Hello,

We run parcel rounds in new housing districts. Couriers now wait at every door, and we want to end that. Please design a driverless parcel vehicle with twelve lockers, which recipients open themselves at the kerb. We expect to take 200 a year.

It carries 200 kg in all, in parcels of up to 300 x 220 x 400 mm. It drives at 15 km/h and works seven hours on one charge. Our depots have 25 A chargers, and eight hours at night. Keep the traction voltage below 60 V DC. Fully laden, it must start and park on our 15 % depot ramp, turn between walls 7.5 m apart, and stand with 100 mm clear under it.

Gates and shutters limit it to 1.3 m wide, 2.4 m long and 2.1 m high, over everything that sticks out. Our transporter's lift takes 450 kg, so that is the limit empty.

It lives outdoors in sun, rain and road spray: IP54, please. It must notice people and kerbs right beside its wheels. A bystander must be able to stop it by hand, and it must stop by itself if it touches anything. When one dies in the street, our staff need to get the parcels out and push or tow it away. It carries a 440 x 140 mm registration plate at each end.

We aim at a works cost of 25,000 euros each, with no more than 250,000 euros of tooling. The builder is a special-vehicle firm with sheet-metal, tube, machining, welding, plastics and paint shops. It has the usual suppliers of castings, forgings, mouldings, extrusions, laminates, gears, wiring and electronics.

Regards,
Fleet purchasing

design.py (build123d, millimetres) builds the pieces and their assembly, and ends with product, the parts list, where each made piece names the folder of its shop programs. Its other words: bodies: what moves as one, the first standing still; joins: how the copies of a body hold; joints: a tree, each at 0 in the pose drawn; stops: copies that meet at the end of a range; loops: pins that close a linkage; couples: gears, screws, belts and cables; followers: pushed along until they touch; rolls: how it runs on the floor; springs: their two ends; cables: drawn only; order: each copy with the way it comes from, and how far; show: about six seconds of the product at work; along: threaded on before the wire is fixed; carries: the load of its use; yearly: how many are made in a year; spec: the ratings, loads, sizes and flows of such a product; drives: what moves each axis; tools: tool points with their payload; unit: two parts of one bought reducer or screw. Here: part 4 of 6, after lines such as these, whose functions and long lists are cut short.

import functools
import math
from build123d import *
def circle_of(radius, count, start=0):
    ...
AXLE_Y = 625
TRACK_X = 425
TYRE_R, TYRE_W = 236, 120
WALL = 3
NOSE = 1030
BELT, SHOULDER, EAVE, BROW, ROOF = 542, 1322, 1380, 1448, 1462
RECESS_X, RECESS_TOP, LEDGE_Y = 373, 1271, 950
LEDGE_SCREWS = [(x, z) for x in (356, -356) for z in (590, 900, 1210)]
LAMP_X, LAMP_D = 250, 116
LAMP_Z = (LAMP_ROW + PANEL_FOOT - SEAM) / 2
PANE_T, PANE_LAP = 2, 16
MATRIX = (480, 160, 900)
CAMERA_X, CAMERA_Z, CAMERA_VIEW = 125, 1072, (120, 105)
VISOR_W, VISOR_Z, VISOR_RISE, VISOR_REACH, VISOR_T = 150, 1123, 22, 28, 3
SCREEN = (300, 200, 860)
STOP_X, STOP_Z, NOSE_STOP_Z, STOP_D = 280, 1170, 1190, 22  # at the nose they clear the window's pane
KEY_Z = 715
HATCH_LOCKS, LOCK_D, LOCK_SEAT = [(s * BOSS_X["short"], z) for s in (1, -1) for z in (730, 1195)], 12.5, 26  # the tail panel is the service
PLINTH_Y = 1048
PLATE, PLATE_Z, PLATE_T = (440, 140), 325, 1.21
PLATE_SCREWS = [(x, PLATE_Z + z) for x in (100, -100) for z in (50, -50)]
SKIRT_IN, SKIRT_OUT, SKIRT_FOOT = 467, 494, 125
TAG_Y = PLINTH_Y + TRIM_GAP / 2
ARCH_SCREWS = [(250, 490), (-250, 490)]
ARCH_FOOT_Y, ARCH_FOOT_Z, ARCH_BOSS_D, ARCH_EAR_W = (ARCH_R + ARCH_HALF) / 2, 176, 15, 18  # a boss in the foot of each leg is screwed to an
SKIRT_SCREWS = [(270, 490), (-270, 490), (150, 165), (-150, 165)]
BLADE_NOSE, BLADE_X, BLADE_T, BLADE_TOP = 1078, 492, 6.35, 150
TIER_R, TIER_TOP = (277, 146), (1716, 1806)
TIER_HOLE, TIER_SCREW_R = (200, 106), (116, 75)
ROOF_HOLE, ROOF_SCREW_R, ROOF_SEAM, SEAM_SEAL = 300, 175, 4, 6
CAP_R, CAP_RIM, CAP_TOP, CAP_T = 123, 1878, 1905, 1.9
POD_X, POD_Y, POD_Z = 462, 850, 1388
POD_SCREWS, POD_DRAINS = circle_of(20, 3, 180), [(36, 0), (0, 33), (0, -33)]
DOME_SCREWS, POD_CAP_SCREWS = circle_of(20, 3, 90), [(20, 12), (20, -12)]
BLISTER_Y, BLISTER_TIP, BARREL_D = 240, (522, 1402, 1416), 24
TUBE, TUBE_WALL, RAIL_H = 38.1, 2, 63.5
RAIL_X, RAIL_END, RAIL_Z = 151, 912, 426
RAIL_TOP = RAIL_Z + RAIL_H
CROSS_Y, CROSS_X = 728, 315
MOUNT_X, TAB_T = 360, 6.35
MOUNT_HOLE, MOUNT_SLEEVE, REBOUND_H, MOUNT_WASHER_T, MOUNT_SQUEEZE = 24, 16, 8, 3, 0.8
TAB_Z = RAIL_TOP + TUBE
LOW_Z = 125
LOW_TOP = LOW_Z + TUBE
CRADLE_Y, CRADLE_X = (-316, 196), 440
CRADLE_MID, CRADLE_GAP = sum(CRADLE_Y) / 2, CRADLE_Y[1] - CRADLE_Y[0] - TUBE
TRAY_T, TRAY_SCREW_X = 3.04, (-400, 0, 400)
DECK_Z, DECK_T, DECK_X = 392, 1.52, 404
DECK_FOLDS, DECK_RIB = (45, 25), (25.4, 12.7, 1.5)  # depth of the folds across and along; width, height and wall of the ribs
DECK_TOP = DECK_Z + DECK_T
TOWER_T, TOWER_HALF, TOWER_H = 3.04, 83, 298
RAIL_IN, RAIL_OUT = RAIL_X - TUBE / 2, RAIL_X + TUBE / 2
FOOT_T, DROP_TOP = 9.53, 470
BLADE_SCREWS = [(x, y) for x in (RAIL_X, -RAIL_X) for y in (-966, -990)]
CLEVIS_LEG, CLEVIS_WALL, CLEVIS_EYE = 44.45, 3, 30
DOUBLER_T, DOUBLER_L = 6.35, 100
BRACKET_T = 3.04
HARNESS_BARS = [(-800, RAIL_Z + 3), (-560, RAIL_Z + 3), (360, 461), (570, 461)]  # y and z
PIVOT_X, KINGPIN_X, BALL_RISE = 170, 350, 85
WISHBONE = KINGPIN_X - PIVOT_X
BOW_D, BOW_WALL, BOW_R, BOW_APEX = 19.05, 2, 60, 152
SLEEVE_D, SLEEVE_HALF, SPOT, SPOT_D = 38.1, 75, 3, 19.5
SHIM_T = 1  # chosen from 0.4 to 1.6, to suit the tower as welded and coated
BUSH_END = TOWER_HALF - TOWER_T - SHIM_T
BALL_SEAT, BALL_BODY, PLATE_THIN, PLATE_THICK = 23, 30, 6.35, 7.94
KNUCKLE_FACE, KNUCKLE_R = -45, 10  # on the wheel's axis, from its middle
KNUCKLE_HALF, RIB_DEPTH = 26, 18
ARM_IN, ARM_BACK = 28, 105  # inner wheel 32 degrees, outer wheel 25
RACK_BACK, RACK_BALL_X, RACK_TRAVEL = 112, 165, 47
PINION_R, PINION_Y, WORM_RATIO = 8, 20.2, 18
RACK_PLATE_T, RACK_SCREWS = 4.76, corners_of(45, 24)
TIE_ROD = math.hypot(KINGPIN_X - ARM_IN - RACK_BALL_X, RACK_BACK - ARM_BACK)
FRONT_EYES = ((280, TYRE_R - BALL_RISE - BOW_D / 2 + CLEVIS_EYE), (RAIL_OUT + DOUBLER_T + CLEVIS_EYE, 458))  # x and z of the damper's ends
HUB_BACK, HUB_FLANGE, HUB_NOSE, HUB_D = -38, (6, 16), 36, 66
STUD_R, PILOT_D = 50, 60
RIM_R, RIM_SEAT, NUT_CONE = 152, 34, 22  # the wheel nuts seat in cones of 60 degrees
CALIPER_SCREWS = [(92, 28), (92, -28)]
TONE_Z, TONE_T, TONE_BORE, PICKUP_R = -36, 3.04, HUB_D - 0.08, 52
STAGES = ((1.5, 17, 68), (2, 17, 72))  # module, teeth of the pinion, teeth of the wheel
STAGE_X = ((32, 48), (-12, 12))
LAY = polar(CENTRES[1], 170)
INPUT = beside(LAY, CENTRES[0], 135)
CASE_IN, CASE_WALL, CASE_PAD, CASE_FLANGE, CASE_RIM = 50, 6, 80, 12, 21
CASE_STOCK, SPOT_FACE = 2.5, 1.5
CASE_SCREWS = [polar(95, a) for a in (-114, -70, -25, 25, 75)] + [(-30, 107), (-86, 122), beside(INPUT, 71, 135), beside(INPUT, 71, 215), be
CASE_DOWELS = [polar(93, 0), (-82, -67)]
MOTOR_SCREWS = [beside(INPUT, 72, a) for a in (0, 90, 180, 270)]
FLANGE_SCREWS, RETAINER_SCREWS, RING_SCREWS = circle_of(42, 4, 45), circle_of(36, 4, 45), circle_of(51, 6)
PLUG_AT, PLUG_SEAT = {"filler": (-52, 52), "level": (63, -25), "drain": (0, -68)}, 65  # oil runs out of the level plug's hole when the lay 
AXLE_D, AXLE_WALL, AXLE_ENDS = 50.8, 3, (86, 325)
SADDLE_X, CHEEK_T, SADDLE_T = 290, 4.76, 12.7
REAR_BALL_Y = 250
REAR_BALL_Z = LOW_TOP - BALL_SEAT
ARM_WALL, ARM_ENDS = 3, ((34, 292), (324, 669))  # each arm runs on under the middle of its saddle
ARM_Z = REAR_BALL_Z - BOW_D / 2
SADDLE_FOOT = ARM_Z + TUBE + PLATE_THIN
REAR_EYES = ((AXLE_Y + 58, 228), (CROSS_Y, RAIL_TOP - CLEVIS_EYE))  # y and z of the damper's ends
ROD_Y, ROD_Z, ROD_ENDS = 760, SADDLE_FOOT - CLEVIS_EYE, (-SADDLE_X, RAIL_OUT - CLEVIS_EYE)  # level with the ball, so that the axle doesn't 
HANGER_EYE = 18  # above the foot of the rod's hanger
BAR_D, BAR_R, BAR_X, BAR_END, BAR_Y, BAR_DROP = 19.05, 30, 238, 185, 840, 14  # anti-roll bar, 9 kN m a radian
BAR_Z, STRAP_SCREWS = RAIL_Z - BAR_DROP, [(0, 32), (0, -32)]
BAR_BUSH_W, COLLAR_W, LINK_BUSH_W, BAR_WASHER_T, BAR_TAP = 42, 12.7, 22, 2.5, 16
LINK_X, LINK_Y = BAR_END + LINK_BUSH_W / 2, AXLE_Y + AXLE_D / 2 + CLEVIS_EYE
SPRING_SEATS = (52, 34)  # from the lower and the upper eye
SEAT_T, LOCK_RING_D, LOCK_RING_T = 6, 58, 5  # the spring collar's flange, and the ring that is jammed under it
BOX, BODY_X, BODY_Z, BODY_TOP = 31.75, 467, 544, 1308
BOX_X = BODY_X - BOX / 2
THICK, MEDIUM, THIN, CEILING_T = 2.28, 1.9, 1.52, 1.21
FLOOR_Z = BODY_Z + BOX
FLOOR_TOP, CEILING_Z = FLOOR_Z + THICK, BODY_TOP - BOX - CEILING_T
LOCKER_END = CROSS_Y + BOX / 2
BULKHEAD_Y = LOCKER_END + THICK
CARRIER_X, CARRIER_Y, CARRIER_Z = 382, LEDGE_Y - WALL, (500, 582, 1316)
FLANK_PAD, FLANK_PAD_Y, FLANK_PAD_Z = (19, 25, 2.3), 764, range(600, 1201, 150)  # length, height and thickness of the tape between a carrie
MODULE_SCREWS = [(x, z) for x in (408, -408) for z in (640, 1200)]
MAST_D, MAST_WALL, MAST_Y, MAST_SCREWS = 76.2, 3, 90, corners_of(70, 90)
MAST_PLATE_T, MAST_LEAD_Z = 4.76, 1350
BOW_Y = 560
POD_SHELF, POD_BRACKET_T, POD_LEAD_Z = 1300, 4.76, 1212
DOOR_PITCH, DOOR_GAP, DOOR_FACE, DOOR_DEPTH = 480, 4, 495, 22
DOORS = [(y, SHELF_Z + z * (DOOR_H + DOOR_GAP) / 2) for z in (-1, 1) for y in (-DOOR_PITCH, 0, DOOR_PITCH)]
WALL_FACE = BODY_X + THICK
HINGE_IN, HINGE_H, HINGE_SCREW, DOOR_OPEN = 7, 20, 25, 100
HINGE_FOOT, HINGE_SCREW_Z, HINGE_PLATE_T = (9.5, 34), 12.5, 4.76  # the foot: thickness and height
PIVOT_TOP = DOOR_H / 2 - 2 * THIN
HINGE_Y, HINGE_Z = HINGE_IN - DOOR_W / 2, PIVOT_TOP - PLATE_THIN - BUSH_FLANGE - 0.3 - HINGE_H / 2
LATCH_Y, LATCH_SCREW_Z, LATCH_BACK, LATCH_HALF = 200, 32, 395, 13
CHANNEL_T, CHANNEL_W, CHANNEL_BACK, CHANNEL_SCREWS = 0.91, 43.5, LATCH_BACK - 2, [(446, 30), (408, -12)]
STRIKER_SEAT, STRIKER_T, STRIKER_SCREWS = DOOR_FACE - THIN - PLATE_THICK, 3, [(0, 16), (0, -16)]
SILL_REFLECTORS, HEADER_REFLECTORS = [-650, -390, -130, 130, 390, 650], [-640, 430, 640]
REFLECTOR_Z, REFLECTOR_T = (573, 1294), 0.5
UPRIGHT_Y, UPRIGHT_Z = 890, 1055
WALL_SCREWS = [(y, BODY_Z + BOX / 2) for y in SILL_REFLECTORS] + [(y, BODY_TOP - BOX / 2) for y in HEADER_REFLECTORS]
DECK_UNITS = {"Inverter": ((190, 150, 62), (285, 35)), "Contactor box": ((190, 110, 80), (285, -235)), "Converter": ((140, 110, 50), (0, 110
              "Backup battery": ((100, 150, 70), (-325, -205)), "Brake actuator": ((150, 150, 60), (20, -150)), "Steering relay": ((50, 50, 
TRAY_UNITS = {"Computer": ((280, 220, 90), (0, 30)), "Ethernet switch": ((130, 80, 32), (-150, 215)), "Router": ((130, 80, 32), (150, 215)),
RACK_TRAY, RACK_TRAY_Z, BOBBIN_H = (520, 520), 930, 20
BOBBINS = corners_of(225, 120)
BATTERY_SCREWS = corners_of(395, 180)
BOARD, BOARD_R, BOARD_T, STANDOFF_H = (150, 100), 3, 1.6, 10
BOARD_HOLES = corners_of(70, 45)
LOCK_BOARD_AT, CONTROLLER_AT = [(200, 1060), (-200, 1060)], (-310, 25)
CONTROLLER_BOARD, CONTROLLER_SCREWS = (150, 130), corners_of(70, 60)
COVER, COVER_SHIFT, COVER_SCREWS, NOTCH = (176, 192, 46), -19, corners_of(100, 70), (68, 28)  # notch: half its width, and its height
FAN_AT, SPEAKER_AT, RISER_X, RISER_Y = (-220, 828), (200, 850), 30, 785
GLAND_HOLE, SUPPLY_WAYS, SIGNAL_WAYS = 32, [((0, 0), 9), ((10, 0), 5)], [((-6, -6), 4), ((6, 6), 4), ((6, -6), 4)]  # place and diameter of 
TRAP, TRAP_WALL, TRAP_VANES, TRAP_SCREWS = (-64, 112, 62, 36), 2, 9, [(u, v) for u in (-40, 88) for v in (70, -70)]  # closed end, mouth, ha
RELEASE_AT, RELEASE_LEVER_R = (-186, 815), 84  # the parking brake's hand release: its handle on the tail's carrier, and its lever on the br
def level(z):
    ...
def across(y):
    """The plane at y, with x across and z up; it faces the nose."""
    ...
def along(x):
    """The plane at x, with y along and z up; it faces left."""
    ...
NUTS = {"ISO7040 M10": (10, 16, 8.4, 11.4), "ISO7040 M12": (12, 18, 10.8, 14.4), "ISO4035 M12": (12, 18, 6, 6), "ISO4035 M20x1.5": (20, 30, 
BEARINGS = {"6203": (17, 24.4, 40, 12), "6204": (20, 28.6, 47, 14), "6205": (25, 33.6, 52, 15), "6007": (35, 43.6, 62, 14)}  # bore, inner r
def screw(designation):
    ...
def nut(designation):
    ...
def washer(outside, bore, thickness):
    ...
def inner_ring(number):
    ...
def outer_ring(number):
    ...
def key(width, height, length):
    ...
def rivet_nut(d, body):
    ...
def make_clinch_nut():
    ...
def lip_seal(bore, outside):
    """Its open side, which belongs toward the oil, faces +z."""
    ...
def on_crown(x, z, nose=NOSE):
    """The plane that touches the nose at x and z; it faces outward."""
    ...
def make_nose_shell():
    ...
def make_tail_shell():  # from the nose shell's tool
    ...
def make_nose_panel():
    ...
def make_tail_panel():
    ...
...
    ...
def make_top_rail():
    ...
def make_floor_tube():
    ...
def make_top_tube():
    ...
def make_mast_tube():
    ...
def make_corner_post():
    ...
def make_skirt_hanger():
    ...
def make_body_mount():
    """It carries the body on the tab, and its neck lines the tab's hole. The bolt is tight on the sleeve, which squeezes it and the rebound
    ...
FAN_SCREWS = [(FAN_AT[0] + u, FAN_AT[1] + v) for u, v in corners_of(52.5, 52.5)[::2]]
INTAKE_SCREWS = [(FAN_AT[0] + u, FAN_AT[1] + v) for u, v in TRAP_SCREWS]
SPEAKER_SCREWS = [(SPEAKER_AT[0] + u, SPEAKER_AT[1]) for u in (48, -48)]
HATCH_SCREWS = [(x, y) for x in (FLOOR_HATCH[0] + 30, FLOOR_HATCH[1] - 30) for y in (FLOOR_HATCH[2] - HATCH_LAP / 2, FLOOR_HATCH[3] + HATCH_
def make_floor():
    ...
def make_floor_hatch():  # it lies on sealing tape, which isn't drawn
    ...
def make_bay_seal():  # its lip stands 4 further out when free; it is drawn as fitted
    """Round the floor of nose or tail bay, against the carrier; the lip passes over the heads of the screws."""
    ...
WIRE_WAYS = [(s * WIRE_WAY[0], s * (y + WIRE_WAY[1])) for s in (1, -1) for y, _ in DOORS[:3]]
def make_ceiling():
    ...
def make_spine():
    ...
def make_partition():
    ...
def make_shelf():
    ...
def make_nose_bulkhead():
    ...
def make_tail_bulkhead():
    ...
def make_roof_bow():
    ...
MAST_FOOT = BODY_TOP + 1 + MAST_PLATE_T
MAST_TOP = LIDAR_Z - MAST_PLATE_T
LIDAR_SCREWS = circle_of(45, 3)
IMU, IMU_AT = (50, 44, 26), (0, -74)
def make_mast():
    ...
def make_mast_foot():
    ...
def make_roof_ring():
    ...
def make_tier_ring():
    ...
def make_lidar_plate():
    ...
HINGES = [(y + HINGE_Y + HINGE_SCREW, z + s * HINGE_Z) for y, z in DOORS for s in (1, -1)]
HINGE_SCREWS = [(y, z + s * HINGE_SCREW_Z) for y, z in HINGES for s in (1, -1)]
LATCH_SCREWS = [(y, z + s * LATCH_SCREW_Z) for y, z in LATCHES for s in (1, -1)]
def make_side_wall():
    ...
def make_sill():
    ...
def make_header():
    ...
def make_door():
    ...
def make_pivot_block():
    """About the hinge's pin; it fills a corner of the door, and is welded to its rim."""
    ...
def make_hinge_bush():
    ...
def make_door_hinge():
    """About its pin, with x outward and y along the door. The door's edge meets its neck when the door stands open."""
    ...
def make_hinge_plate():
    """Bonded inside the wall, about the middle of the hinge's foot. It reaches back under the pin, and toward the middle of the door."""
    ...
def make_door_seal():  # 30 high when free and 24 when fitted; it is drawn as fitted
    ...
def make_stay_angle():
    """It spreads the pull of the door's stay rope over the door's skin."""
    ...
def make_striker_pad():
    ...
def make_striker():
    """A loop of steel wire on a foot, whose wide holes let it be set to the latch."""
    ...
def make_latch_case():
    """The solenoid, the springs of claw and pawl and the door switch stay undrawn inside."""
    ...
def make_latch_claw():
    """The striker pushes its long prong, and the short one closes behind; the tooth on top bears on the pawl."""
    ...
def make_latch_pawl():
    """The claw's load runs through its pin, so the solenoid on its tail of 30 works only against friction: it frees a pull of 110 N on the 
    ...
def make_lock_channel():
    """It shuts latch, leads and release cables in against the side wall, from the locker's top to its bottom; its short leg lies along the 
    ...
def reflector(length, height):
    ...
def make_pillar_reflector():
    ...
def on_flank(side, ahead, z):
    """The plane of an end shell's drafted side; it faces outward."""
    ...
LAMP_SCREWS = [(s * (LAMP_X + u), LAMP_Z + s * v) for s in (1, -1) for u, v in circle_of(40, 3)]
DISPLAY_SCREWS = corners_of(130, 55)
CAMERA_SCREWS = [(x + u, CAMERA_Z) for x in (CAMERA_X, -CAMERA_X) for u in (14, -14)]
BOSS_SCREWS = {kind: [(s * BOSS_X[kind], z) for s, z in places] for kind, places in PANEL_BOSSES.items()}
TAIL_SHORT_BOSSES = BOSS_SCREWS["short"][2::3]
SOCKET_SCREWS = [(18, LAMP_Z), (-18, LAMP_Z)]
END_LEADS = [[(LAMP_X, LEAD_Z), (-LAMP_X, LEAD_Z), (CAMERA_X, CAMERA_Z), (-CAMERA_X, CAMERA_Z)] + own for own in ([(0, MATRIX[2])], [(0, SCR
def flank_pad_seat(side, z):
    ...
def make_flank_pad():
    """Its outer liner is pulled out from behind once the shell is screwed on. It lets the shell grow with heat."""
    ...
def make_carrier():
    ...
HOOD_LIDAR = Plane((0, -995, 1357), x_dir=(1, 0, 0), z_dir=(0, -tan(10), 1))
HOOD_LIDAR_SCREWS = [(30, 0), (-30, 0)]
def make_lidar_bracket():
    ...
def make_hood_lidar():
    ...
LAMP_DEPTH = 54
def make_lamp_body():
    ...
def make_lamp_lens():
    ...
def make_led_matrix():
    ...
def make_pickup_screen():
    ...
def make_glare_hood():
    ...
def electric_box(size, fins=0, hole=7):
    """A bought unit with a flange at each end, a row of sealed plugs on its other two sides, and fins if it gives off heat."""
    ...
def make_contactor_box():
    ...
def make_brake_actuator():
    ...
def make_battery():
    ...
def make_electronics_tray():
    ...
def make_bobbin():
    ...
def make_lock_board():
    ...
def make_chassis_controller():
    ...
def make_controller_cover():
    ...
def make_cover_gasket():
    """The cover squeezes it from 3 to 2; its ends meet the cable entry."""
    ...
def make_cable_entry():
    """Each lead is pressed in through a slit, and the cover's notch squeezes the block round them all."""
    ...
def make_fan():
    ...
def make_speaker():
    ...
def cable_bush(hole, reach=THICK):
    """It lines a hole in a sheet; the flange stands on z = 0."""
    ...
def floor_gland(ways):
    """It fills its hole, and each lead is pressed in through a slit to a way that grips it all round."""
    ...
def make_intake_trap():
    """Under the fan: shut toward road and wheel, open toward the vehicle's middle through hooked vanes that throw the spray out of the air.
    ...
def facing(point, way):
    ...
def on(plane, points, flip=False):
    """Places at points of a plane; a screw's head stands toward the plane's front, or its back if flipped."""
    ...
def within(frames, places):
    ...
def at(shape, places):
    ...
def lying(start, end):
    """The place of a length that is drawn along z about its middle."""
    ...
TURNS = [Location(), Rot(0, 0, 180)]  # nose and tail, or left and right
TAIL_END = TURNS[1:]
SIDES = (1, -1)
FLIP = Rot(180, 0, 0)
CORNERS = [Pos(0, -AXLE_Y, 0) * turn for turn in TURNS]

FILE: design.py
WISHBONES = within(CORNERS, [Pos(PIVOT_X, 0, TYRE_R + z) for z in (-BALL_RISE, BALL_RISE)])  # left lower, left upper, right lower, right upper
FRONT_BALLS = [w * Pos(WISHBONE, 0, 0) * Rot(180 * (k % 2 == 0), 0, 0) for k, w in enumerate(WISHBONES)]
REAR_BALL = Pos(0, REAR_BALL_Y, REAR_BALL_Z) * FLIP
WHEELS = [Plane((s * TRACK_X, y, TYRE_R), x_dir=(0, -1, 0), z_dir=(s, 0, 0)).location for y in (-AXLE_Y, AXLE_Y) for s in SIDES]
FRONT_WHEELS, REAR_WHEELS = WHEELS[:2], WHEELS[2:]
RACK = Pos(0, RACK_BACK - AXLE_Y, TYRE_R)
INNER_BALLS = [Vector(s * RACK_BALL_X, RACK_BACK - AXLE_Y, TYRE_R) for s in SIDES]
OUTER_BALLS = [Vector(s * (KINGPIN_X - ARM_IN), ARM_BACK - AXLE_Y, TYRE_R) for s in SIDES]
TIE_RODS = [facing(a, b - a) for a, b in zip(INNER_BALLS, OUTER_BALLS)]
ROD_END_PLACES = [Plane(b, x_dir=b - a, z_dir=(0, 0, 1)).location for a, b in zip(INNER_BALLS, OUTER_BALLS)]
DAMPER_ENDS = [[Vector(s * x, -AXLE_Y, z) for x, z in FRONT_EYES] for s in SIDES] + [[Vector(s * SADDLE_X, y, z) for y, z in REAR_EYES] for s in SIDES]

DAMPER_PINS = [Vector(0, 1, 0)] * 2 + [Vector(1, 0, 0), Vector(-1, 0, 0)]
DAMPERS = [Plane(a, x_dir=pin.cross(b - a), z_dir=b - a).location for (a, b), pin in zip(DAMPER_ENDS, DAMPER_PINS)]
EYES = ([facing(p, pin) for ends, pin in zip(DAMPER_ENDS, DAMPER_PINS) for p in ends] + [facing((x, ROD_Y, ROD_Z), (0, 1, 0)) for x in ROD_ENDS]
        + [facing((s * LINK_X, LINK_Y, TYRE_R), (-s, 0, 0)) for s in SIDES])
EYE_GRIP = [TUBE / 2 if k not in (4, 6) else TUBE / 2 - CLEVIS_WALL + CHEEK_T for k in range(len(EYES))]
STUDS = FRONT_BALLS + [REAR_BALL] + ROD_END_PLACES
BAR_BUSHES = [Pos(s * RAIL_X, BAR_Y, BAR_Z) for s in SIDES]
LINK_BUSHES = [facing((s * LINK_X, LINK_Y, BAR_Z), (1, 0, 0)) for s in SIDES]
AXLE = Pos(0, AXLE_Y, TYRE_R) * along(0).location
SHAFTS = [Plane((0, AXLE_Y, TYRE_R), x_dir=(0, -1, 0), z_dir=(s, 0, 0)).location for s in SIDES]
LAY_TURN = 350
INPUT_TURN = 315 - (0.5 - (135 - LAY_TURN) * STAGES[0][2] / 360) * 360 / STAGES[0][1]
LAY_SHAFT, INPUT_SHAFT = AXLE * Pos(*LAY) * Rot(0, 0, LAY_TURN), AXLE * Pos(*INPUT) * Rot(0, 0, INPUT_TURN)
DIFFERENTIAL = AXLE * Rot(0, 0, 170 + 180 / STAGES[1][2])
MOTOR = AXLE * Pos(*INPUT, CASE_PAD) * Rot(0, 0, -45)
SEAL_PLACE = Pos(0, 0, CASE_IN + 23) * FLIP
SADDLES = [Pos(s * SADDLE_X, AXLE_Y, SADDLE_FOOT) for s in SIDES]
CLEVISES = (within(CORNERS, [Pos(RAIL_OUT + DOUBLER_T, 0, FRONT_EYES[1][1] - 16) * Rot(0, 0, -90)]) + [Pos(s * SADDLE_X, CROSS_Y - 16, RAIL_TOP) * Rot(-90, 0, 0) for s in SIDES]
            + within(CORNERS, [along(FRONT_EYES[0][0] - 16).location * Pos(0, FRONT_EYES[0][1] - CLEVIS_EYE)])
            + [along(ROD_ENDS[0] - 16).location * Pos(ROD_Y, SADDLE_FOOT) * Rot(0, 0, 180)] + [Pos(s * LINK_X, LINK_Y - CLEVIS_EYE, TYRE_R - 16) for s in SIDES])
MOUNTS = [(s * MOUNT_X, y) for y in (-CROSS_Y, 0, CROSS_Y) for s in SIDES]
DOOR_PLACES = within(TURNS, [Pos(0, y, z) for y, z in DOORS])
LATCH_PLACES = within(DOOR_PLACES, [Pos(0, LATCH_Y, 0)])
PIVOTS = within(DOOR_PLACES, [Pos(DOOR_FACE - HINGE_IN, HINGE_Y)])
CARRIER_FRONT, CARRIER_BACK = across(-CARRIER_Y), across(THICK - CARRIER_Y)
LAMPS = within(TURNS, [CARRIER_FRONT.location * Pos(s * LAMP_X, LAMP_Z) * Rot(0, 0, 90 - 90 * s) for s in SIDES])
CAMERAS = within(TURNS, on(CARRIER_FRONT, [(s * CAMERA_X, CAMERA_Z) for s in SIDES]))
PODS = [Pos(0, POD_Y, POD_Z) * turn * Pos(POD_X, 0, 0) for turn in TURNS]
BLISTERS = [Pos(0, BLISTER_Y, 0) * turn for turn in TURNS]
TRAY = Plane((0, BULKHEAD_Y + BOBBIN_H, RACK_TRAY_Z), x_dir=(-1, 0, 0), z_dir=(0, 1, 0))
LOCK_BOARDS = on(across(-BULKHEAD_Y + THICK - STANDOFF_H), LOCK_BOARD_AT)
CONTROLLER = Pos(*CONTROLLER_AT, DECK_Z + STANDOFF_H) * Rot(0, 0, 90)
COVER_PLACE = CONTROLLER * Pos(0, COVER_SHIFT, DECK_T - STANDOFF_H)
BOARD_SCREWS = within([CONTROLLER], on(Plane.XY, CONTROLLER_SCREWS)) + within(LOCK_BOARDS, on(Plane.XY, BOARD_HOLES))
STOPS = within(TAIL_END, [on_crown(s * STOP_X, STOP_Z).location for s in SIDES]) + [on_crown(s * STOP_X, NOSE_STOP_Z).location for s in SIDES]
KEY_SWITCH = TAIL_END[0] * on_crown(0, KEY_Z).location
HARNESS_BUSHES = on(level(CEILING_Z + CEILING_T), WIRE_WAYS) + [facing((s * CARRIER_X, POD_Y, POD_LEAD_Z), (s, 0, 0)) for s in SIDES]
HINGE_PLATES = within(TURNS, [along(BODY_X - HINGE_PLATE_T * (k % 2 == 0)).location * Pos(y, z) * Rot(180 * (k % 2), 0, 0) for k, (y, z) in enumerate(HINGES)])
RELEASE_HANDLE = TAIL_END[0] * CARRIER_FRONT.location * Pos(*RELEASE_AT)
ARCH_PANELS = within(TURNS, on(along(SKIRT_IN), [(-AXLE_Y, 0), (AXLE_Y, 0)]))
ARCH_FEET = within(ARCH_PANELS, [Pos(s * ARCH_FOOT_Y, ARCH_FOOT_Z) for s in SIDES])
BAR_ENDS = [facing((s * BAR_END, LINK_Y, BAR_Z), (-s, 0, 0)) for s in SIDES]


def bosses(points, seat):
    return [across(-seat).location * Pos(x, z) * Rot(0, 0, 180 * (x < 0)) for x, z in points]


def pair_of_bearings(shaft, number):
    return [shaft * Pos(0, 0, z) for z in (CASE_IN, -CASE_IN - BEARINGS[number][3])]


def seated(place, radius, width, depth, z, length):
    """The place of a key in its keyseat."""
    return place * Plane((radius - depth, 0, z), x_dir=(0, 1, 0), z_dir=(1, 0, 0)).location


WHEEL_BEARINGS = within(FRONT_WHEELS, [Pos(0, 0, HUB_BACK), Pos(0, 0, OUTER_BEARING)]) + within(SHAFTS, [Pos(0, 0, BEARING_X)])

# Screws and nuts: designation, and every place
FASTENERS = {
    "Pivot bolt": ("ISO4017 M10x180", [facing(w.position - Vector(0, TOWER_HALF, 0), (0, -1, 0)) for w in WISHBONES]),
    "Pivot nut": ("ISO7040 M10", [facing(w.position + Vector(0, TOWER_HALF, 0), (0, 1, 0)) for w in WISHBONES]),
    "Eye bolt": ("ISO4017 M10x55", [eye * Pos(0, 0, grip) for eye, grip in zip(EYES, EYE_GRIP)]),
    "Eye nut": ("ISO7040 M10", [eye * Pos(0, 0, -grip) * FLIP for eye, grip in zip(EYES, EYE_GRIP)]),
    "Ball stud nut": ("ISO7040 M12", within(STUDS, [Pos(0, 0, -STUD_NUT) * FLIP])),
    "Tie rod lock nut": ("ISO4035 M12", within(TIE_RODS, [Pos(0, 0, TIE_ROD - 61)])),
    "Spindle lock nut, thread lock": ("ISO4035 M20x1.5", within(FRONT_WHEELS, [Pos(0, 0, OUTER_BEARING + 18)])),
    "Strap bolt, thread lock": ("ISO4017 M8x16", within(BAR_BUSHES, on(level(BAR_DROP - 4), STRAP_SCREWS, True))),
    "Bar end screw, thread lock": ("ISO7380 M8x16", within(BAR_ENDS, [Pos(0, 0, BAR_WASHER_T)])),
    "Caliper bolt, thread lock": ("ISO4017 M8x20", within(WHEELS, on(level(KNUCKLE_FACE - PLATE_THICK), CALIPER_SCREWS, True))),
    "Rack bolt, thread lock": ("ISO4017 M8x16", within([RACK], on(level(LOW_TOP - TYRE_R), RACK_SCREWS, True))),
    "Ring screw, thread lock": ("ISO4762 M8x35", within([DIFFERENTIAL], on(level(STAGE_X[1][0]), RING_SCREWS, True))),
    "Case screw, thread lock": ("ISO4762 M6x25", within([AXLE], on(level(SPOT_FACE - CASE_FLANGE), CASE_SCREWS, True))),
    "Motor bolt, thread lock": ("ISO4017 M8x25", within([AXLE], on(level(CASE_PAD + 12), MOTOR_SCREWS))),
    "Flange bolt, thread lock": ("ISO4017 M8x25", within(SHAFTS, on(level(CASE_PAD + 10), FLANGE_SCREWS))),
    "Retainer screw, thread lock": ("ISO4762 M6x20", within(REAR_WHEELS, on(level(KNUCKLE_FACE), RETAINER_SCREWS))),
    "Hub bolt, thread lock": ("ISO4017 M10x25", within(REAR_WHEELS, [Pos(0, 0, HUB_FLANGE[1] + 3)])),
    "Saddle bolt, thread lock": ("ISO4017 M10x20", within(SADDLES, on(level(-PLATE_THIN), SADDLE_SCREWS, True))),
    "Battery screw, thread lock": ("ISO7380 M8x16", on(level(TRAY_Z), [(x, CRADLE_MID + y) for x, y in BATTERY_SCREWS], True)),
    "Tray screw, thread lock": ("ISO7380 M8x16", on(level(TRAY_Z), TRAY_SCREWS, True)),
    "Blade screw, thread lock": ("ISO7380 M8x16", within(TURNS, on(level(BLADE_TOP - BLADE_T), BLADE_SCREWS, True))),
    "Deck screw, locking patch": ("ISO7380 M6x10", on(level(DECK_TOP + 3), DECK_SCREWS + CLEAT_SCREWS)),
    "Mount bolt, thread lock": ("ISO4017 M10x45", on(level(TAB_Z - REBOUND_H - MOUNT_WASHER_T), MOUNTS, True)),
    "Board screw, locking patch": ("ISO7045 M3x6", within(BOARD_SCREWS, [Pos(0, 0, BOARD_T)])),
    "Bobbin screw, locking patch": ("ISO7380 M6x10", on(TRAY.offset(-BOBBIN_H - THICK), BOBBINS, True) + on(TRAY.offset(THICK), BOBBINS)),
    "Unit screw, locking patch": ("ISO7380 M6x12", on(TRAY.offset(THICK + 3), UNIT_SCREWS)),
    "Intake screw": ("TAPPING 4.2x45", on(level(FLOOR_Z - TRAP[3]), INTAKE_SCREWS, True)),
    "Fan screw": ("TAPPING 4.2x32", on(level(FLOOR_TOP + 25), FAN_SCREWS)),
    "Speaker screw": ("TAPPING 4.2x13", on(level(FLOOR_TOP + 3), SPEAKER_SCREWS)),
    "Floor hatch screw": ("TAPPING 4.8x13", on(level(FLOOR_TOP + THICK), HATCH_SCREWS)),
    "Mast bolt, thread lock": ("ISO4017 M8x20", on(level(MAST_FOOT), MAST_SCREWS)),
    "Inertial unit screw, locking patch": ("ISO7380 M4x8", on(level(MAST_FOOT + 3), unit_feet(IMU, IMU_AT))),
    "Ledge screw": ("TAPPING 4.8x13", within(TURNS, on(across(-LEDGE_Y), LEDGE_SCREWS))),
    "Panel screw": ("TAPPING 4.8x16", [turn * p for turn, short in zip(TURNS, (BOSS_SCREWS["short"], TAIL_SHORT_BOSSES)) for p in on(CARRIER_BACK, short + BOSS_SCREWS["middle"] + BOSS_SCREWS["long"], True)]),
    "Lamp screw, locking patch": ("ISO7380 M4x10", within(TURNS, on(CARRIER_BACK, LAMP_SCREWS, True))),
    "Display screw, locking patch": ("ISO7380 M4x10", [turn * p for turn, z in zip(TURNS, (MATRIX[2], SCREEN[2])) for p in on(CARRIER_BACK, [(u, z + v) for u, v in DISPLAY_SCREWS], True)]),
    "Camera screw, locking patch": ("ISO7380 M4x12", within(TURNS, on(CARRIER_BACK, CAMERA_SCREWS, True))),
    "Socket screw, locking patch": ("ISO7380 M4x10", within(TAIL_END, on(CARRIER_BACK, SOCKET_SCREWS, True))),
    "Hood lidar screw, locking patch": ("ISO7380 M4x10", within(TURNS, on(HOOD_LIDAR.offset(-THICK), HOOD_LIDAR_SCREWS, True))),
    "Pod screw, locking patch": ("ISO4762 M4x16", within(PODS, on(level(-6), POD_SCREWS, True))),
    "Pod lidar screw, locking patch": ("ISO7380 M4x10", within(PODS, on(DOME_SEAT.offset(-BRACKET_T), DOME_SCREWS, True))),
    "Pod cap screw, locking patch": ("ISO7380 M4x8", within(PODS, within([POD_SEAM.location], on(POD_CROWN, POD_CAP_SCREWS)))),
    "Release handle nut, thread lock": ("ISO4035 M12", [RELEASE_HANDLE * Pos(0, 0, -THICK) * FLIP]),
    "Stalk lock nut, thread lock": ("ISO4035 M24x1.5", within(PODS, [Pos(0, 0, POD_SHELF - POD_Z - POD_BRACKET_T) * FLIP])),
    "Module screw, thread lock": ("ISO7380 M6x12", within(TURNS, on(across(-LOCKER_END), MODULE_SCREWS, True))),
    "Hinge screw, thread lock": ("ISO7380 M4x16", within(TURNS, on(along(BODY_X - HINGE_PLATE_T), HINGE_SCREWS, True))),
    "Channel screw, pin hexagon, thread lock": ("ISO7380 M4x8", within(LATCH_PLACES, on(across(-LATCH_HALF - CHANNEL_T), CHANNEL_SCREWS))),
    "Latch screw, thread lock": ("ISO7380 M4x10", within(TURNS, on(along(WALL_FACE), LATCH_SCREWS))),
    "Striker screw, thread lock": ("ISO7380 M4x10", within(LATCH_PLACES, on(along(STRIKER_SEAT - STRIKER_T), STRIKER_SCREWS, True))),
    "Wall screw": ("TAPPING 4.8x13", within(TURNS, on(along(WALL_FACE), WALL_SCREWS))),
    "Roof screw": ("TAPPING 4.8x13", on(level(ROOF), circle_of(ROOF_SCREW_R, 4, 45))),
    "Turret screw": ("TAPPING 4.8x13", [p for z, r in zip(TIER_TOP, TIER_SCREW_R) for p in on(level(z), circle_of(r, 4, 45))]),
    "Top lidar screw, locking patch": ("ISO4762 M4x12", on(level(MAST_TOP), LIDAR_SCREWS, True)),
    "Cap screw, locking patch": ("ISO7380 M6x35", [Pos(0, 0, CAP_TOP)]),
    "Fascia screw": ("TAPPING 4.8x16", within(TURNS, on(across(BRACKET_T - FASCIA_SEAT), FASCIA_BOSSES, True))),
    "Plate screw, locking patch": ("ISO7380 M6x16", within(TURNS, on(across(-TAG_Y - 2 * PLATE_T), PLATE_SCREWS))),
    "Skirt screw": ("TAPPING 4.8x13", within(TURNS, on(along(SKIRT_IN + WALL), [(y + u, v) for y in (-AXLE_Y, AXLE_Y) for u, v in ARCH_SCREWS] + SKIRT_SCREWS))),
    "Arch foot screw": ("TAPPING 4.8x19", [foot * Pos(0, 0, -BLADE_T if abs(foot.position.Y) > AXLE_Y else -TRAY_T) * FLIP for foot in ARCH_FEET]),
}


def fasteners(name):
    designation, places = FASTENERS[name]
    return at(nut(designation) if designation in NUTS else screw(designation), places)


if __name__ == "__main__":
    assembly = Compound(children=[
        *at(make_rail(), [lying((s * RAIL_X, -1, RAIL_Z + RAIL_H / 2), (s * RAIL_X, 1, RAIL_Z + RAIL_H / 2)) for s in SIDES]),  # Rail
        *at(make_rail_doubler(), within(CORNERS, [along(RAIL_OUT).location * Pos(0, RAIL_Z + RAIL_H / 2)])),  # Rail doubler
        *at(make_cross_member(), [along(0).location * Pos(y, RAIL_TOP + TUBE / 2) for y in (-CROSS_Y, 0, CROSS_Y)]),  # Cross member
        *at(make_mount_tab(), [Pos(x, y, TAB_Z) * Rot(0, 0, 180 * (x < 0)) for x, y in MOUNTS]),  # Mount tab
        *at(make_drop_post(), within(TURNS, [Pos(s * RAIL_X, -RAIL_END - TUBE / 2, (DROP_TOP + BLADE_TOP + FOOT_T) / 2) for s in SIDES])),  # Drop post
        *at(make_post_foot(), within(TURNS, [Pos(s * RAIL_X, 0, BLADE_TOP) for s in SIDES])),  # Post foot
        *at(make_tow_eye(), within(TURNS, [Pos(0, 0, PLATE_Z - PLATE_THIN / 2)])),  # Tow eye
        *at(make_fascia_bracket(), TURNS),  # Fascia bracket
        *at(make_tower(), CORNERS),  # Tower
        *at(make_lower_rail(), [across(sum(LOWER_RAIL) / 2).location * Pos(s * (RAIL_IN - TUBE / 2), LOW_Z + TUBE / 2) for s in SIDES]),  # Lower rail
        along(0).location * Pos(LOWER_RAIL[0] + 25, LOW_Z + TUBE / 2) * make_front_tie(),  # Front tie-1
        *at(make_cradle_tube(), [along(0).location * Pos(y, LOW_Z + TUBE / 2) for y in CRADLE_Y]),  # Cradle tube
        *at(make_cradle_post(), [Pos(s * RAIL_X, y, (LOW_TOP + RAIL_Z) / 2) for y in CRADLE_Y for s in SIDES]),  # Cradle post
        Location() * make_deck(),  # Deck-1
        *at(make_deck_rib(), [across(CRADLE_MID).location * Pos(s * RAIL_X, DECK_Z - DECK_RIB[1] / 2) for s in SIDES]),  # Deck rib
        *at(make_harness_bar(), [Pos(0, y, z) for y, z in HARNESS_BARS]),  # Harness bar
        Location() * make_cleat_bracket(),  # Cleat bracket-1
        Location() * make_cable_cleat(),  # Cable cleat-1
        Pos(0, RACK_BACK - AXLE_Y, LOW_TOP) * make_rack_plate(),  # Rack plate-1
        Pos(0, REAR_BALL_Y, LOW_TOP) * make_ball_bracket(),  # Ball bracket-1
        *at(make_clevis(), CLEVISES),  # Clevis
        Pos(RAIL_OUT, ROD_Y, ROD_Z - HANGER_EYE) * Rot(0, 0, 90) * make_rod_hanger(),  # Rod hanger-1
        across(ROD_Y - TUBE / 2).location * make_hanger_brace(),  # Hanger brace-1
        *at(rivet_nut(8, 11), on(level(LOW_Z), TRAY_SCREWS) + on(level(BODY_TOP), MAST_SCREWS, True) + within(BAR_BUSHES, on(level(BAR_DROP), STRAP_SCREWS))),  # Rivet nut M8
        *at(make_clinch_nut(), within(TURNS, on(across(WALL + BRACKET_T - PLINTH_Y), PLATE_SCREWS, True) + on(across(-BULKHEAD_Y - THICK), MODULE_SCREWS)) + within(TAIL_END, on(CARRIER_BACK, HATCH_LOCKS, True))),  # Clinch nut
        *at(make_clinch_nut(), on(level(DECK_Z), DECK_SCREWS + CLEAT_SCREWS, True)),  # Deck nut
        *at(make_clinch_nut(), on(TRAY, UNIT_SCREWS, True)),  # Tray nut
        *at(washer(4.2, 3, STANDOFF_H), within(BOARD_SCREWS, [Pos(0, 0, -STANDOFF_H)])),  # Standoff

        *at(make_pivot_sleeve(), within(WISHBONES, [Rot(90, 0, 0)])),  # Pivot sleeve
        *at(make_wishbone_bow(), WISHBONES),  # Wishbone bow
        *at(make_lower_nose_plate(), within(WISHBONES[::2], [Pos(0, 0, -BOW_D / 2 - PLATE_THIN)])),  # Lower nose plate
        *at(make_upper_nose_plate(), within(WISHBONES[1::2], [Pos(0, 0, BOW_D / 2)])),  # Upper nose plate
        *at(make_pivot_bush(), [facing(w.position, (0, s, 0)) for w in WISHBONES for s in SIDES]),  # Pivot bush
        *at(make_pivot_shim(), within(WISHBONES, [across(y).location for y in (-BUSH_END, BUSH_END + SHIM_T)])),  # Pivot shim
        *at(make_ball_socket(), FRONT_BALLS + [REAR_BALL]),  # Ball joint socket
        *at(make_ball_stud(), FRONT_BALLS + [REAR_BALL]),  # Ball joint stud
        *at(make_knuckle(), FRONT_WHEELS),  # Knuckle
        *at(make_knuckle_rib(), within(FRONT_WHEELS, [along(x).location for x in (-KNUCKLE_HALF, KNUCKLE_HALF - PLATE_THIN)])),  # Knuckle rib
        *at(make_taper_seat(), STUDS),  # Taper seat
        *at(make_spindle(), FRONT_WHEELS),  # Spindle
        *at(make_steering_arm(), [Pos(s * KINGPIN_X, -AXLE_Y, TYRE_R - BALL_SEAT - PLATE_THICK * (s > 0)) * Rot(0, 90 - 90 * s, 0) for s in SIDES]),  # Steering arm
        *at(make_front_hub(), FRONT_WHEELS),  # Front hub
        *at(make_bearing_spacer(), within(FRONT_WHEELS, [Pos(0, 0, HUB_BACK + 15)])),  # Bearing spacer
        *at(inner_ring("6205"), WHEEL_BEARINGS),  # Wheel bearing inner ring
        *at(outer_ring("6205"), WHEEL_BEARINGS),  # Wheel bearing outer ring
        *at(washer(37, 21, 3), within(FRONT_WHEELS, [Pos(0, 0, OUTER_BEARING + 15)])),  # Spindle washer
        *at(make_wheel_stud(), within(WHEELS, on(level(HUB_FLANGE[0]), circle_of(STUD_R, 4, 45)))),  # Wheel stud
        *at(make_wheel_nut(), within(WHEELS, on(level(RIM_SEAT), circle_of(STUD_R, 4, 45)))),  # Wheel nut
        *at(make_tone_ring(), within(WHEELS, [Pos(0, 0, TONE_Z)])),  # Tone ring
        *at(make_speed_sensor(), within(WHEELS, [Pos(-PICKUP_R, 0)])),  # Wheel speed sensor
        *at(make_brake_disc(), WHEELS),  # Brake disc
        *at(make_brake_caliper(), WHEELS),  # Brake caliper
        *at(make_rim(), WHEELS),  # Rim
        *at(make_tyre(), WHEELS),  # Tyre
        *at(damper_body(front_damper), DAMPERS[:2]),  # Front damper body
        *at(damper_rod(front_damper), DAMPERS[:2]),  # Front damper rod
        *at(make_front_spring(), within(DAMPERS[:2], [Pos(0, 0, SPRING_SEATS[0])])),  # Front spring
        *at(damper_body(rear_damper), DAMPERS[2:]),  # Rear damper body
        *at(damper_rod(rear_damper), DAMPERS[2:]),  # Rear damper rod
        *at(make_rear_spring(), within(DAMPERS[2:], [Pos(0, 0, SPRING_SEATS[0])])),  # Rear spring
        *at(make_spring_collar(), within(DAMPERS, [Pos(0, 0, SPRING_SEATS[0])])),  # Spring collar
        *at(make_collar_lock_nut(), within(DAMPERS, [Pos(0, 0, SPRING_SEATS[0] - SEAT_T - LOCK_RING_T)])),  # Collar lock nut
        *at(make_eye_bush(), EYES),  # Eye bush
        RACK * make_steering_housing(),  # Steering housing-1
        RACK * make_steering_rack(),  # Steering rack-1
        RACK * Pos(0, PINION_Y) * make_steering_pinion(),  # Steering pinion-1
        RACK * STEER_MOTOR.location * make_steering_motor(),  # Steering motor-1
        RACK * STEER_MOTOR.location * make_steering_rotor(),  # Steering rotor-1
        *at(make_bellows(), [facing(RACK.position, (s, 0, 0)) for s in SIDES]),  # Bellows
        *at(make_tie_rod(), TIE_RODS),  # Tie rod
        *at(make_rod_end(), ROD_END_PLACES),  # Rod end
        *at(make_ball_stud(), ROD_END_PLACES),  # Rod end stud

        AXLE * make_motor_side_case(),  # Motor side case-1
        AXLE * make_far_side_case(),  # Far side case-1
        AXLE * Pos(*CASE_DOWELS[0], -10) * make_case_dowel(),  # Case dowel-1
        AXLE * Plane((*CASE_DOWELS[1], -10), x_dir=Vector(CASE_DOWELS[0]) - Vector(CASE_DOWELS[1]), z_dir=(0, 0, 1)).location * make_diamond_pin(),  # Diamond pin-1
        AXLE * Pos(*PLUG_AT["filler"], -PLUG_SEAT) * FLIP * make_oil_plug(),  # Filler plug-1
        AXLE * Pos(*PLUG_AT["level"], -PLUG_SEAT) * FLIP * make_oil_plug(),  # Level plug-1
        AXLE * Pos(*PLUG_AT["drain"], -PLUG_SEAT) * FLIP * make_oil_plug(),  # Drain plug-1
        INPUT_SHAFT * make_input_shaft(),  # Input shaft-1
        LAY_SHAFT * make_lay_shaft(),  # Lay shaft-1
        LAY_SHAFT * make_lay_wheel(),  # Lay wheel-1
        DIFFERENTIAL * make_final_wheel(),  # Final wheel-1
        DIFFERENTIAL * make_differential_cage(),  # Differential cage-1
        *at(make_side_gear(), SHAFTS),  # Side gear

        seated(INPUT_SHAFT, *INPUT_KEY) * key(5, 5, INPUT_KEY[4]),  # Motor key-1
        seated(LAY_SHAFT, *LAY_KEY) * key(8, 7, LAY_KEY[4]),  # Lay key-1
        *at(inner_ring("6203"), pair_of_bearings(INPUT_SHAFT, "6203")),  # Input bearing inner ring
        *at(outer_ring("6203"), pair_of_bearings(INPUT_SHAFT, "6203")),  # Input bearing outer ring
        *at(inner_ring("6204"), pair_of_bearings(LAY_SHAFT, "6204")),  # Lay bearing inner ring
        *at(outer_ring("6204"), pair_of_bearings(LAY_SHAFT, "6204")),  # Lay bearing outer ring
        *at(inner_ring("6007"), pair_of_bearings(AXLE, "6007")),  # Differential bearing inner ring
        *at(outer_ring("6007"), pair_of_bearings(AXLE, "6007")),  # Differential bearing outer ring
        INPUT_SHAFT * SEAL_PLACE * lip_seal(17, 30),  # Input seal-1
        *at(lip_seal(SEAL_D, 47), within(SHAFTS, [SEAL_PLACE])),  # Half shaft seal
        MOTOR * make_motor_stator(),  # Traction motor stator-1
        INPUT_SHAFT * Pos(0, 0, CASE_PAD) * make_motor_rotor(),  # Traction motor rotor-1
        MOTOR * Pos(0, 0, MOTOR_L) * make_parking_brake(),  # Parking brake-1
        *at(make_axle_flange(), SHAFTS),  # Axle flange
        *at(make_axle_tube(), within(SHAFTS, [Pos(0, 0, AXLE_ENDS[0])])),  # Axle tube
        *at(make_bearing_housing(), SHAFTS),  # Bearing housing
        *at(make_saddle_cheek(), [AXLE * Pos(0, 0, s * SADDLE_X + k * (TUBE / 2 - CLEVIS_WALL) - CHEEK_T * (k < 0)) for s in SIDES for k in SIDES]),  # Saddle cheek
        SADDLES[0] * make_saddle_pad(),  # Saddle pad-1
        SADDLES[1] * make_long_saddle_pad(),  # Long saddle pad-1
        *at(make_half_shaft(), SHAFTS),  # Half shaft
        *at(key(8, 7, HUB_KEY[4]), [seated(shaft, *HUB_KEY) for shaft in SHAFTS]),  # Hub key
        *at(make_bearing_retainer(), within(REAR_WHEELS, [Pos(0, 0, KNUCKLE_FACE - PLATE_THICK)])),  # Bearing retainer
        *at(washer(35, SHAFT_D + 0.1, SUPPORT_T), within(SHAFTS, [Pos(0, 0, BEARING_X + 15)])),  # Support washer
        *at(make_rear_hub(), REAR_WHEELS),  # Rear hub
        *at(washer(34, 10.5, 3), within(REAR_WHEELS, [Pos(0, 0, HUB_FLANGE[1])])),  # Hub washer
        *at(make_trailing_arm(), [lying(*[(s * x, y, ARM_Z + TUBE / 2) for x, y in ARM_ENDS]) for s in SIDES]),  # Trailing arm
        *at(make_arm_end_plate(), [saddle * Pos(0, 0, -PLATE_THIN * (s > 0)) * Rot(0, 90 - 90 * s, 0) for s, saddle in zip(SIDES, SADDLES)]),  # Arm end plate
        Pos(0, REAR_BALL_Y, ARM_Z - PLATE_THIN) * make_yoke_plate(),  # Yoke plate-1
        facing((ROD_ENDS[0] + SLEEVE_D / 2 - SPOT, ROD_Y, ROD_Z), (1, 0, 0)) * make_lateral_rod(),  # Lateral rod-1
        *at(make_rod_eye(), [Plane((x, ROD_Y, ROD_Z), x_dir=(s, 0, 0), z_dir=(0, 1, 0)).location for x, s in zip(ROD_ENDS, SIDES)]),  # Rod eye
        Pos(0, BAR_Y, BAR_Z) * make_anti_roll_bar(),  # Anti-roll bar-1
        *at(make_bar_bush(), BAR_BUSHES),  # Bar bush
        *at(make_bar_strap(), BAR_BUSHES),  # Bar strap
        *at(make_bar_link(), [Pos(s * LINK_X, LINK_Y, TYRE_R) for s in SIDES]),  # Bar link
        *at(make_link_bush(), LINK_BUSHES),  # Link bush
        *at(make_bar_collar(), [facing((s * (RAIL_X - BAR_BUSH_W / 2), BAR_Y, BAR_Z), (-s, 0, 0)) for s in SIDES]),  # Bar collar
        *at(washer(36, 8.4, BAR_WASHER_T), BAR_ENDS),  # Bar end washer

        Location() * make_battery_tray(),  # Battery tray-1
        Pos(0, CRADLE_MID, TRAY_Z + TRAY_T) * make_battery(),  # Battery-1
        Pos(*DECK_UNITS["Inverter"][1], DECK_TOP) * electric_box(DECK_UNITS["Inverter"][0], 12),  # Inverter-1
        Pos(*DECK_UNITS["Contactor box"][1], DECK_TOP) * make_contactor_box(),  # Contactor box-1
        Pos(*DECK_UNITS["Converter"][1], DECK_TOP) * electric_box(DECK_UNITS["Converter"][0], 11),  # Converter-1
        Pos(*DECK_UNITS["Backup battery"][1], DECK_TOP) * electric_box(DECK_UNITS["Backup battery"][0]),  # Backup battery-1
        Pos(*DECK_UNITS["Brake actuator"][1], DECK_TOP) * make_brake_actuator(),  # Brake actuator-1
        Pos(*DECK_UNITS["Steering relay"][1], DECK_TOP) * electric_box(DECK_UNITS["Steering relay"][0]),  # Steering relay-1
        CONTROLLER * make_chassis_controller(),  # Chassis controller-1
        COVER_PLACE * make_controller_cover(),  # Controller cover-1
        COVER_PLACE * make_cover_gasket(),  # Cover gasket-1
        COVER_PLACE * make_cable_entry(),  # Cable entry-1

        *at(make_body_mount(), on(level(TAB_Z + TAB_T), MOUNTS)),  # Body mount
        *at(washer(44, MOUNT_SLEEVE, REBOUND_H + MOUNT_SQUEEZE), on(level(TAB_Z - REBOUND_H - MOUNT_SQUEEZE), MOUNTS)),  # Rebound cushion
        *at(washer(MOUNT_SLEEVE, 10.5, BODY_Z - 1 - TAB_Z + REBOUND_H), on(level(TAB_Z - REBOUND_H), MOUNTS)),  # Mount sleeve
        *at(washer(44, 10.5, MOUNT_WASHER_T), on(level(TAB_Z - REBOUND_H), MOUNTS, True)),  # Mount washer
        *at(rivet_nut(10, 13), on(level(BODY_Z), MOUNTS)),  # Rivet nut M10
        *at(make_sill_rail(), within(TURNS, [across(0).location * Pos(BOX_X, BODY_Z + BOX / 2)])),  # Sill rail
        *at(make_floor_tube(), [along(0).location * Pos(y, BODY_Z + BOX / 2) for y in (-CROSS_Y, 0, CROSS_Y)]),  # Floor tube
        *at(make_skirt_hanger(), within(TURNS, [along(BODY_X - THICK).location])),  # Skirt hanger
        Pos(0, 0, FLOOR_Z) * make_floor(),  # Floor-1
        Pos(0, 0, FLOOR_TOP) * make_floor_hatch(),  # Floor hatch-1
        *at(make_bay_seal(), TURNS),  # Bay seal
        along(-THIN / 2).location * make_spine(),  # Spine-1
        *at(make_partition(), within(TURNS, [across(s * DOOR_PITCH / 2 + THIN / 2).location for s in SIDES])),  # Partition
        *at(make_shelf(), TURNS),  # Shelf
        *at(make_corner_post(), within(TURNS, [Pos(BOX_X, s * CROSS_Y, (FLOOR_Z + BODY_TOP - BOX) / 2) for s in SIDES])),  # Corner post
        Pos(0, 0, CEILING_Z) * make_ceiling(),  # Ceiling-1
        *at(make_top_rail(), within(TURNS, [across(0).location * Pos(BOX_X, BODY_TOP - BOX / 2)])),  # Top rail
        *at(make_top_tube(), [along(0).location * Pos(y, BODY_TOP - BOX / 2) for y in (-CROSS_Y, CROSS_Y)]),  # Top tube
        *at(make_mast_tube(), [along(0).location * Pos(y, BODY_TOP - BOX / 2) for y in (-MAST_Y, MAST_Y)]),  # Mast tube
        across(-LOCKER_END).location * make_nose_bulkhead(),  # Nose bulkhead-1
        across(BULKHEAD_Y).location * make_tail_bulkhead(),  # Tail bulkhead-1
        *at(make_roof_bow(), within(TURNS, [Pos(0, BOW_Y, 0)])),  # Roof bow
        Location() * make_mast(),  # Mast-1
        Pos(0, 0, MAST_FOOT - MAST_PLATE_T) * make_mast_foot(),  # Mast foot-1
        Pos(0, 0, ROOF - WALL - THICK) * make_roof_ring(),  # Roof ring-1
        Pos(0, 0, TIER_TOP[0] - WALL - THICK) * make_tier_ring(),  # Tier ring-1
        Pos(0, 0, MAST_TOP) * make_lidar_plate(),  # Lidar plate-1
        Pos(*IMU_AT, MAST_FOOT) * electric_box(IMU, hole=4.5),  # Inertial unit-1
        *at(make_lock_board(), LOCK_BOARDS),  # Lock board
        TRAY.location * make_electronics_tray(),  # Electronics tray-1
        *at(make_bobbin(), on(TRAY.offset(-BOBBIN_H), BOBBINS)),  # Rubber bobbin
        TRAY.location * Pos(*TRAY_UNITS["Computer"][1], THICK) * electric_box(TRAY_UNITS["Computer"][0], 21),  # Computer-1
        TRAY.location * Pos(*TRAY_UNITS["Ethernet switch"][1], THICK) * electric_box(TRAY_UNITS["Ethernet switch"][0]),  # Ethernet switch-1
        TRAY.location * Pos(*TRAY_UNITS["Router"][1], THICK) * electric_box(TRAY_UNITS["Router"][0]),  # Router-1
        TRAY.location * Pos(*TRAY_UNITS["Fuse box"][1], THICK) * electric_box(TRAY_UNITS["Fuse box"][0]),  # Fuse box-1
        Pos(*FAN_AT, FLOOR_TOP) * make_fan(),  # Fan-1
        Pos(*FAN_AT, FLOOR_Z) * make_intake_trap(),  # Intake trap-1
        Pos(*SPEAKER_AT, FLOOR_TOP) * make_speaker(),  # Speaker-1

        Pos(RISER_X, RISER_Y, FLOOR_TOP) * floor_gland(SUPPLY_WAYS),  # Supply gland-1
        Pos(-RISER_X, RISER_Y, FLOOR_TOP) * floor_gland(SIGNAL_WAYS),  # Signal gland-1
        across(MAST_D / 2).location * Pos(0, MAST_LEAD_Z) * FLIP * cable_bush(25, 6),  # Cable bush 25-1
        *at(cable_bush(20), HARNESS_BUSHES),  # Cable bush 20
        *at(cable_bush(16), [turn * p for turn, leads in zip(TURNS, END_LEADS) for p in on(CARRIER_BACK, leads, True)]),  # Cable bush 16

        *at(make_side_wall(), within(TURNS, [along(BODY_X).location])),  # Side wall
        *at(make_sill(), TURNS),  # Sill
        *at(make_header(), TURNS),  # Header
        *at(make_door(), DOOR_PLACES),  # Door
        *at(make_pivot_block(), within(PIVOTS, [Pos(0, 0, PIVOT_TOP - PLATE_THIN), Pos(0, 0, -PIVOT_TOP)])),  # Pivot block
        *at(make_hinge_bush(), within(PIVOTS, [turn * Pos(0, 0, PIVOT_TOP - PLATE_THIN) for turn in (Location(), FLIP)])),  # Hinge bush
        *at(make_door_hinge(), within(PIVOTS, [Pos(0, 0, s * HINGE_Z) for s in SIDES])),  # Door hinge
        *at(make_hinge_plate(), HINGE_PLATES),  # Hinge plate
        *at(make_door_seal(), DOOR_PLACES),  # Door seal
        *at(make_striker_pad(), within(LATCH_PLACES, [along(STRIKER_SEAT).location])),  # Striker pad
        *at(make_striker(), LATCH_PLACES),  # Striker
        *at(make_stay_angle(), DOOR_PLACES),  # Stay angle
        *at(make_latch_case(), LATCH_PLACES),  # Latch case
        *at(make_latch_claw(), LATCH_PLACES),  # Latch claw
        *at(make_latch_pawl(), LATCH_PLACES),  # Latch pawl
        *at(make_lock_channel(), LATCH_PLACES),  # Lock channel
        *at(reflector(130, 48), within(TURNS, on(along(DOOR_FACE), [(y, REFLECTOR_Z[0] - 1) for y in SILL_REFLECTORS]))),  # Sill reflector
        *at(reflector(130, 34), within(TURNS, on(along(DOOR_FACE), [(y, REFLECTOR_Z[1] + 2) for y in HEADER_REFLECTORS]))),  # Header reflector
        *at(make_pillar_reflector(), within(TURNS, [Location(), Location((0, 0, 2 * REFLECTOR_Z[0]), (0, 180, 0))])),  # Pillar reflector
        *at(reflector(25, 140), within(TURNS, [on_flank(s, UPRIGHT_Y, UPRIGHT_Z).location for s in SIDES])),  # Upright reflector

        *at(make_carrier(), TURNS),  # Carrier
        *at(make_flank_pad(), within(TURNS, [flank_pad_seat(s, z).location for s in SIDES for z in FLANK_PAD_Z])),  # Flank pad
        *at(make_lidar_bracket(), TURNS),  # Lidar bracket
        *at(make_hood_lidar(), within(TURNS, [HOOD_LIDAR.location])),  # Hood lidar
        Location() * make_nose_shell(),  # Nose shell-1
        TURNS[1] * make_tail_shell(),  # Tail shell-1
        *at(make_hood(), within(TURNS, [HOOD_FOOT.location])),  # Hood
        *at(make_hood_seal(), TURNS),  # Hood seal
        *at(make_seam_seal(), TURNS),  # Seam seal
        *at(make_hood_window(), within(TURNS, [hood_face().offset(-PANE_T).location])),  # Hood window
        Location() * make_nose_panel(),  # Nose panel-1
        TURNS[1] * make_tail_panel(),  # Tail panel-1
        *at(make_panel_seal(), TURNS),  # Panel seal
        *at(make_hatch_boss(), within(TAIL_END, bosses(HATCH_LOCKS, CARRIER_Y))),  # Hatch boss
        *at(make_hatch_lock(), within(TAIL_END, bosses(HATCH_LOCKS, CARRIER_Y))),  # Hatch lock
        Location() * make_window_mask(),  # Window mask-1
        Location() * make_nose_window(),  # Nose window-1
        *at(make_visor(), [on_crown(s * CAMERA_X, VISOR_Z, NOSE - WALL).location for s in SIDES]),  # Visor
        TURNS[1] * make_tail_window(),  # Tail window-1
        *at(make_lamp_panel(), within(TURNS, [Location(), Location((0, 0, 2 * LAMP_Z), (0, 180, 0))])),  # Lamp panel
        Location() * make_centre_panel(),  # Centre panel-1
        TURNS[1] * make_socket_panel(),  # Socket panel-1
        *at(make_short_boss(), bosses(BOSS_SCREWS["short"], CARRIER_Y) + within(TAIL_END, bosses(TAIL_SHORT_BOSSES, CARRIER_Y))),  # Short boss
        *at(make_middle_boss(), within(TURNS, bosses(BOSS_SCREWS["middle"], CARRIER_Y))),  # Middle boss
        *at(make_long_boss(), within(TURNS, bosses(BOSS_SCREWS["long"], CARRIER_Y))),  # Long boss
        *at(make_lamp_body(), LAMPS[:2]),  # Head lamp
        *at(make_lamp_lens(), within(LAMPS[:2], [Pos(0, 0, LAMP_DEPTH - 4)])),  # Head lamp lens
        *at(make_lamp_body(), LAMPS[2:]),  # Tail lamp
        *at(make_lamp_lens(), within(LAMPS[2:], [Pos(0, 0, LAMP_DEPTH - 4)])),  # Tail lamp lens
        CARRIER_FRONT.location * Pos(0, MATRIX[2]) * make_led_matrix(),  # LED matrix-1
        TURNS[1] * CARRIER_FRONT.location * Pos(0, SCREEN[2]) * make_pickup_screen(),  # Pickup screen-1
        *at(make_glare_hood(), CAMERAS),  # Glare hood
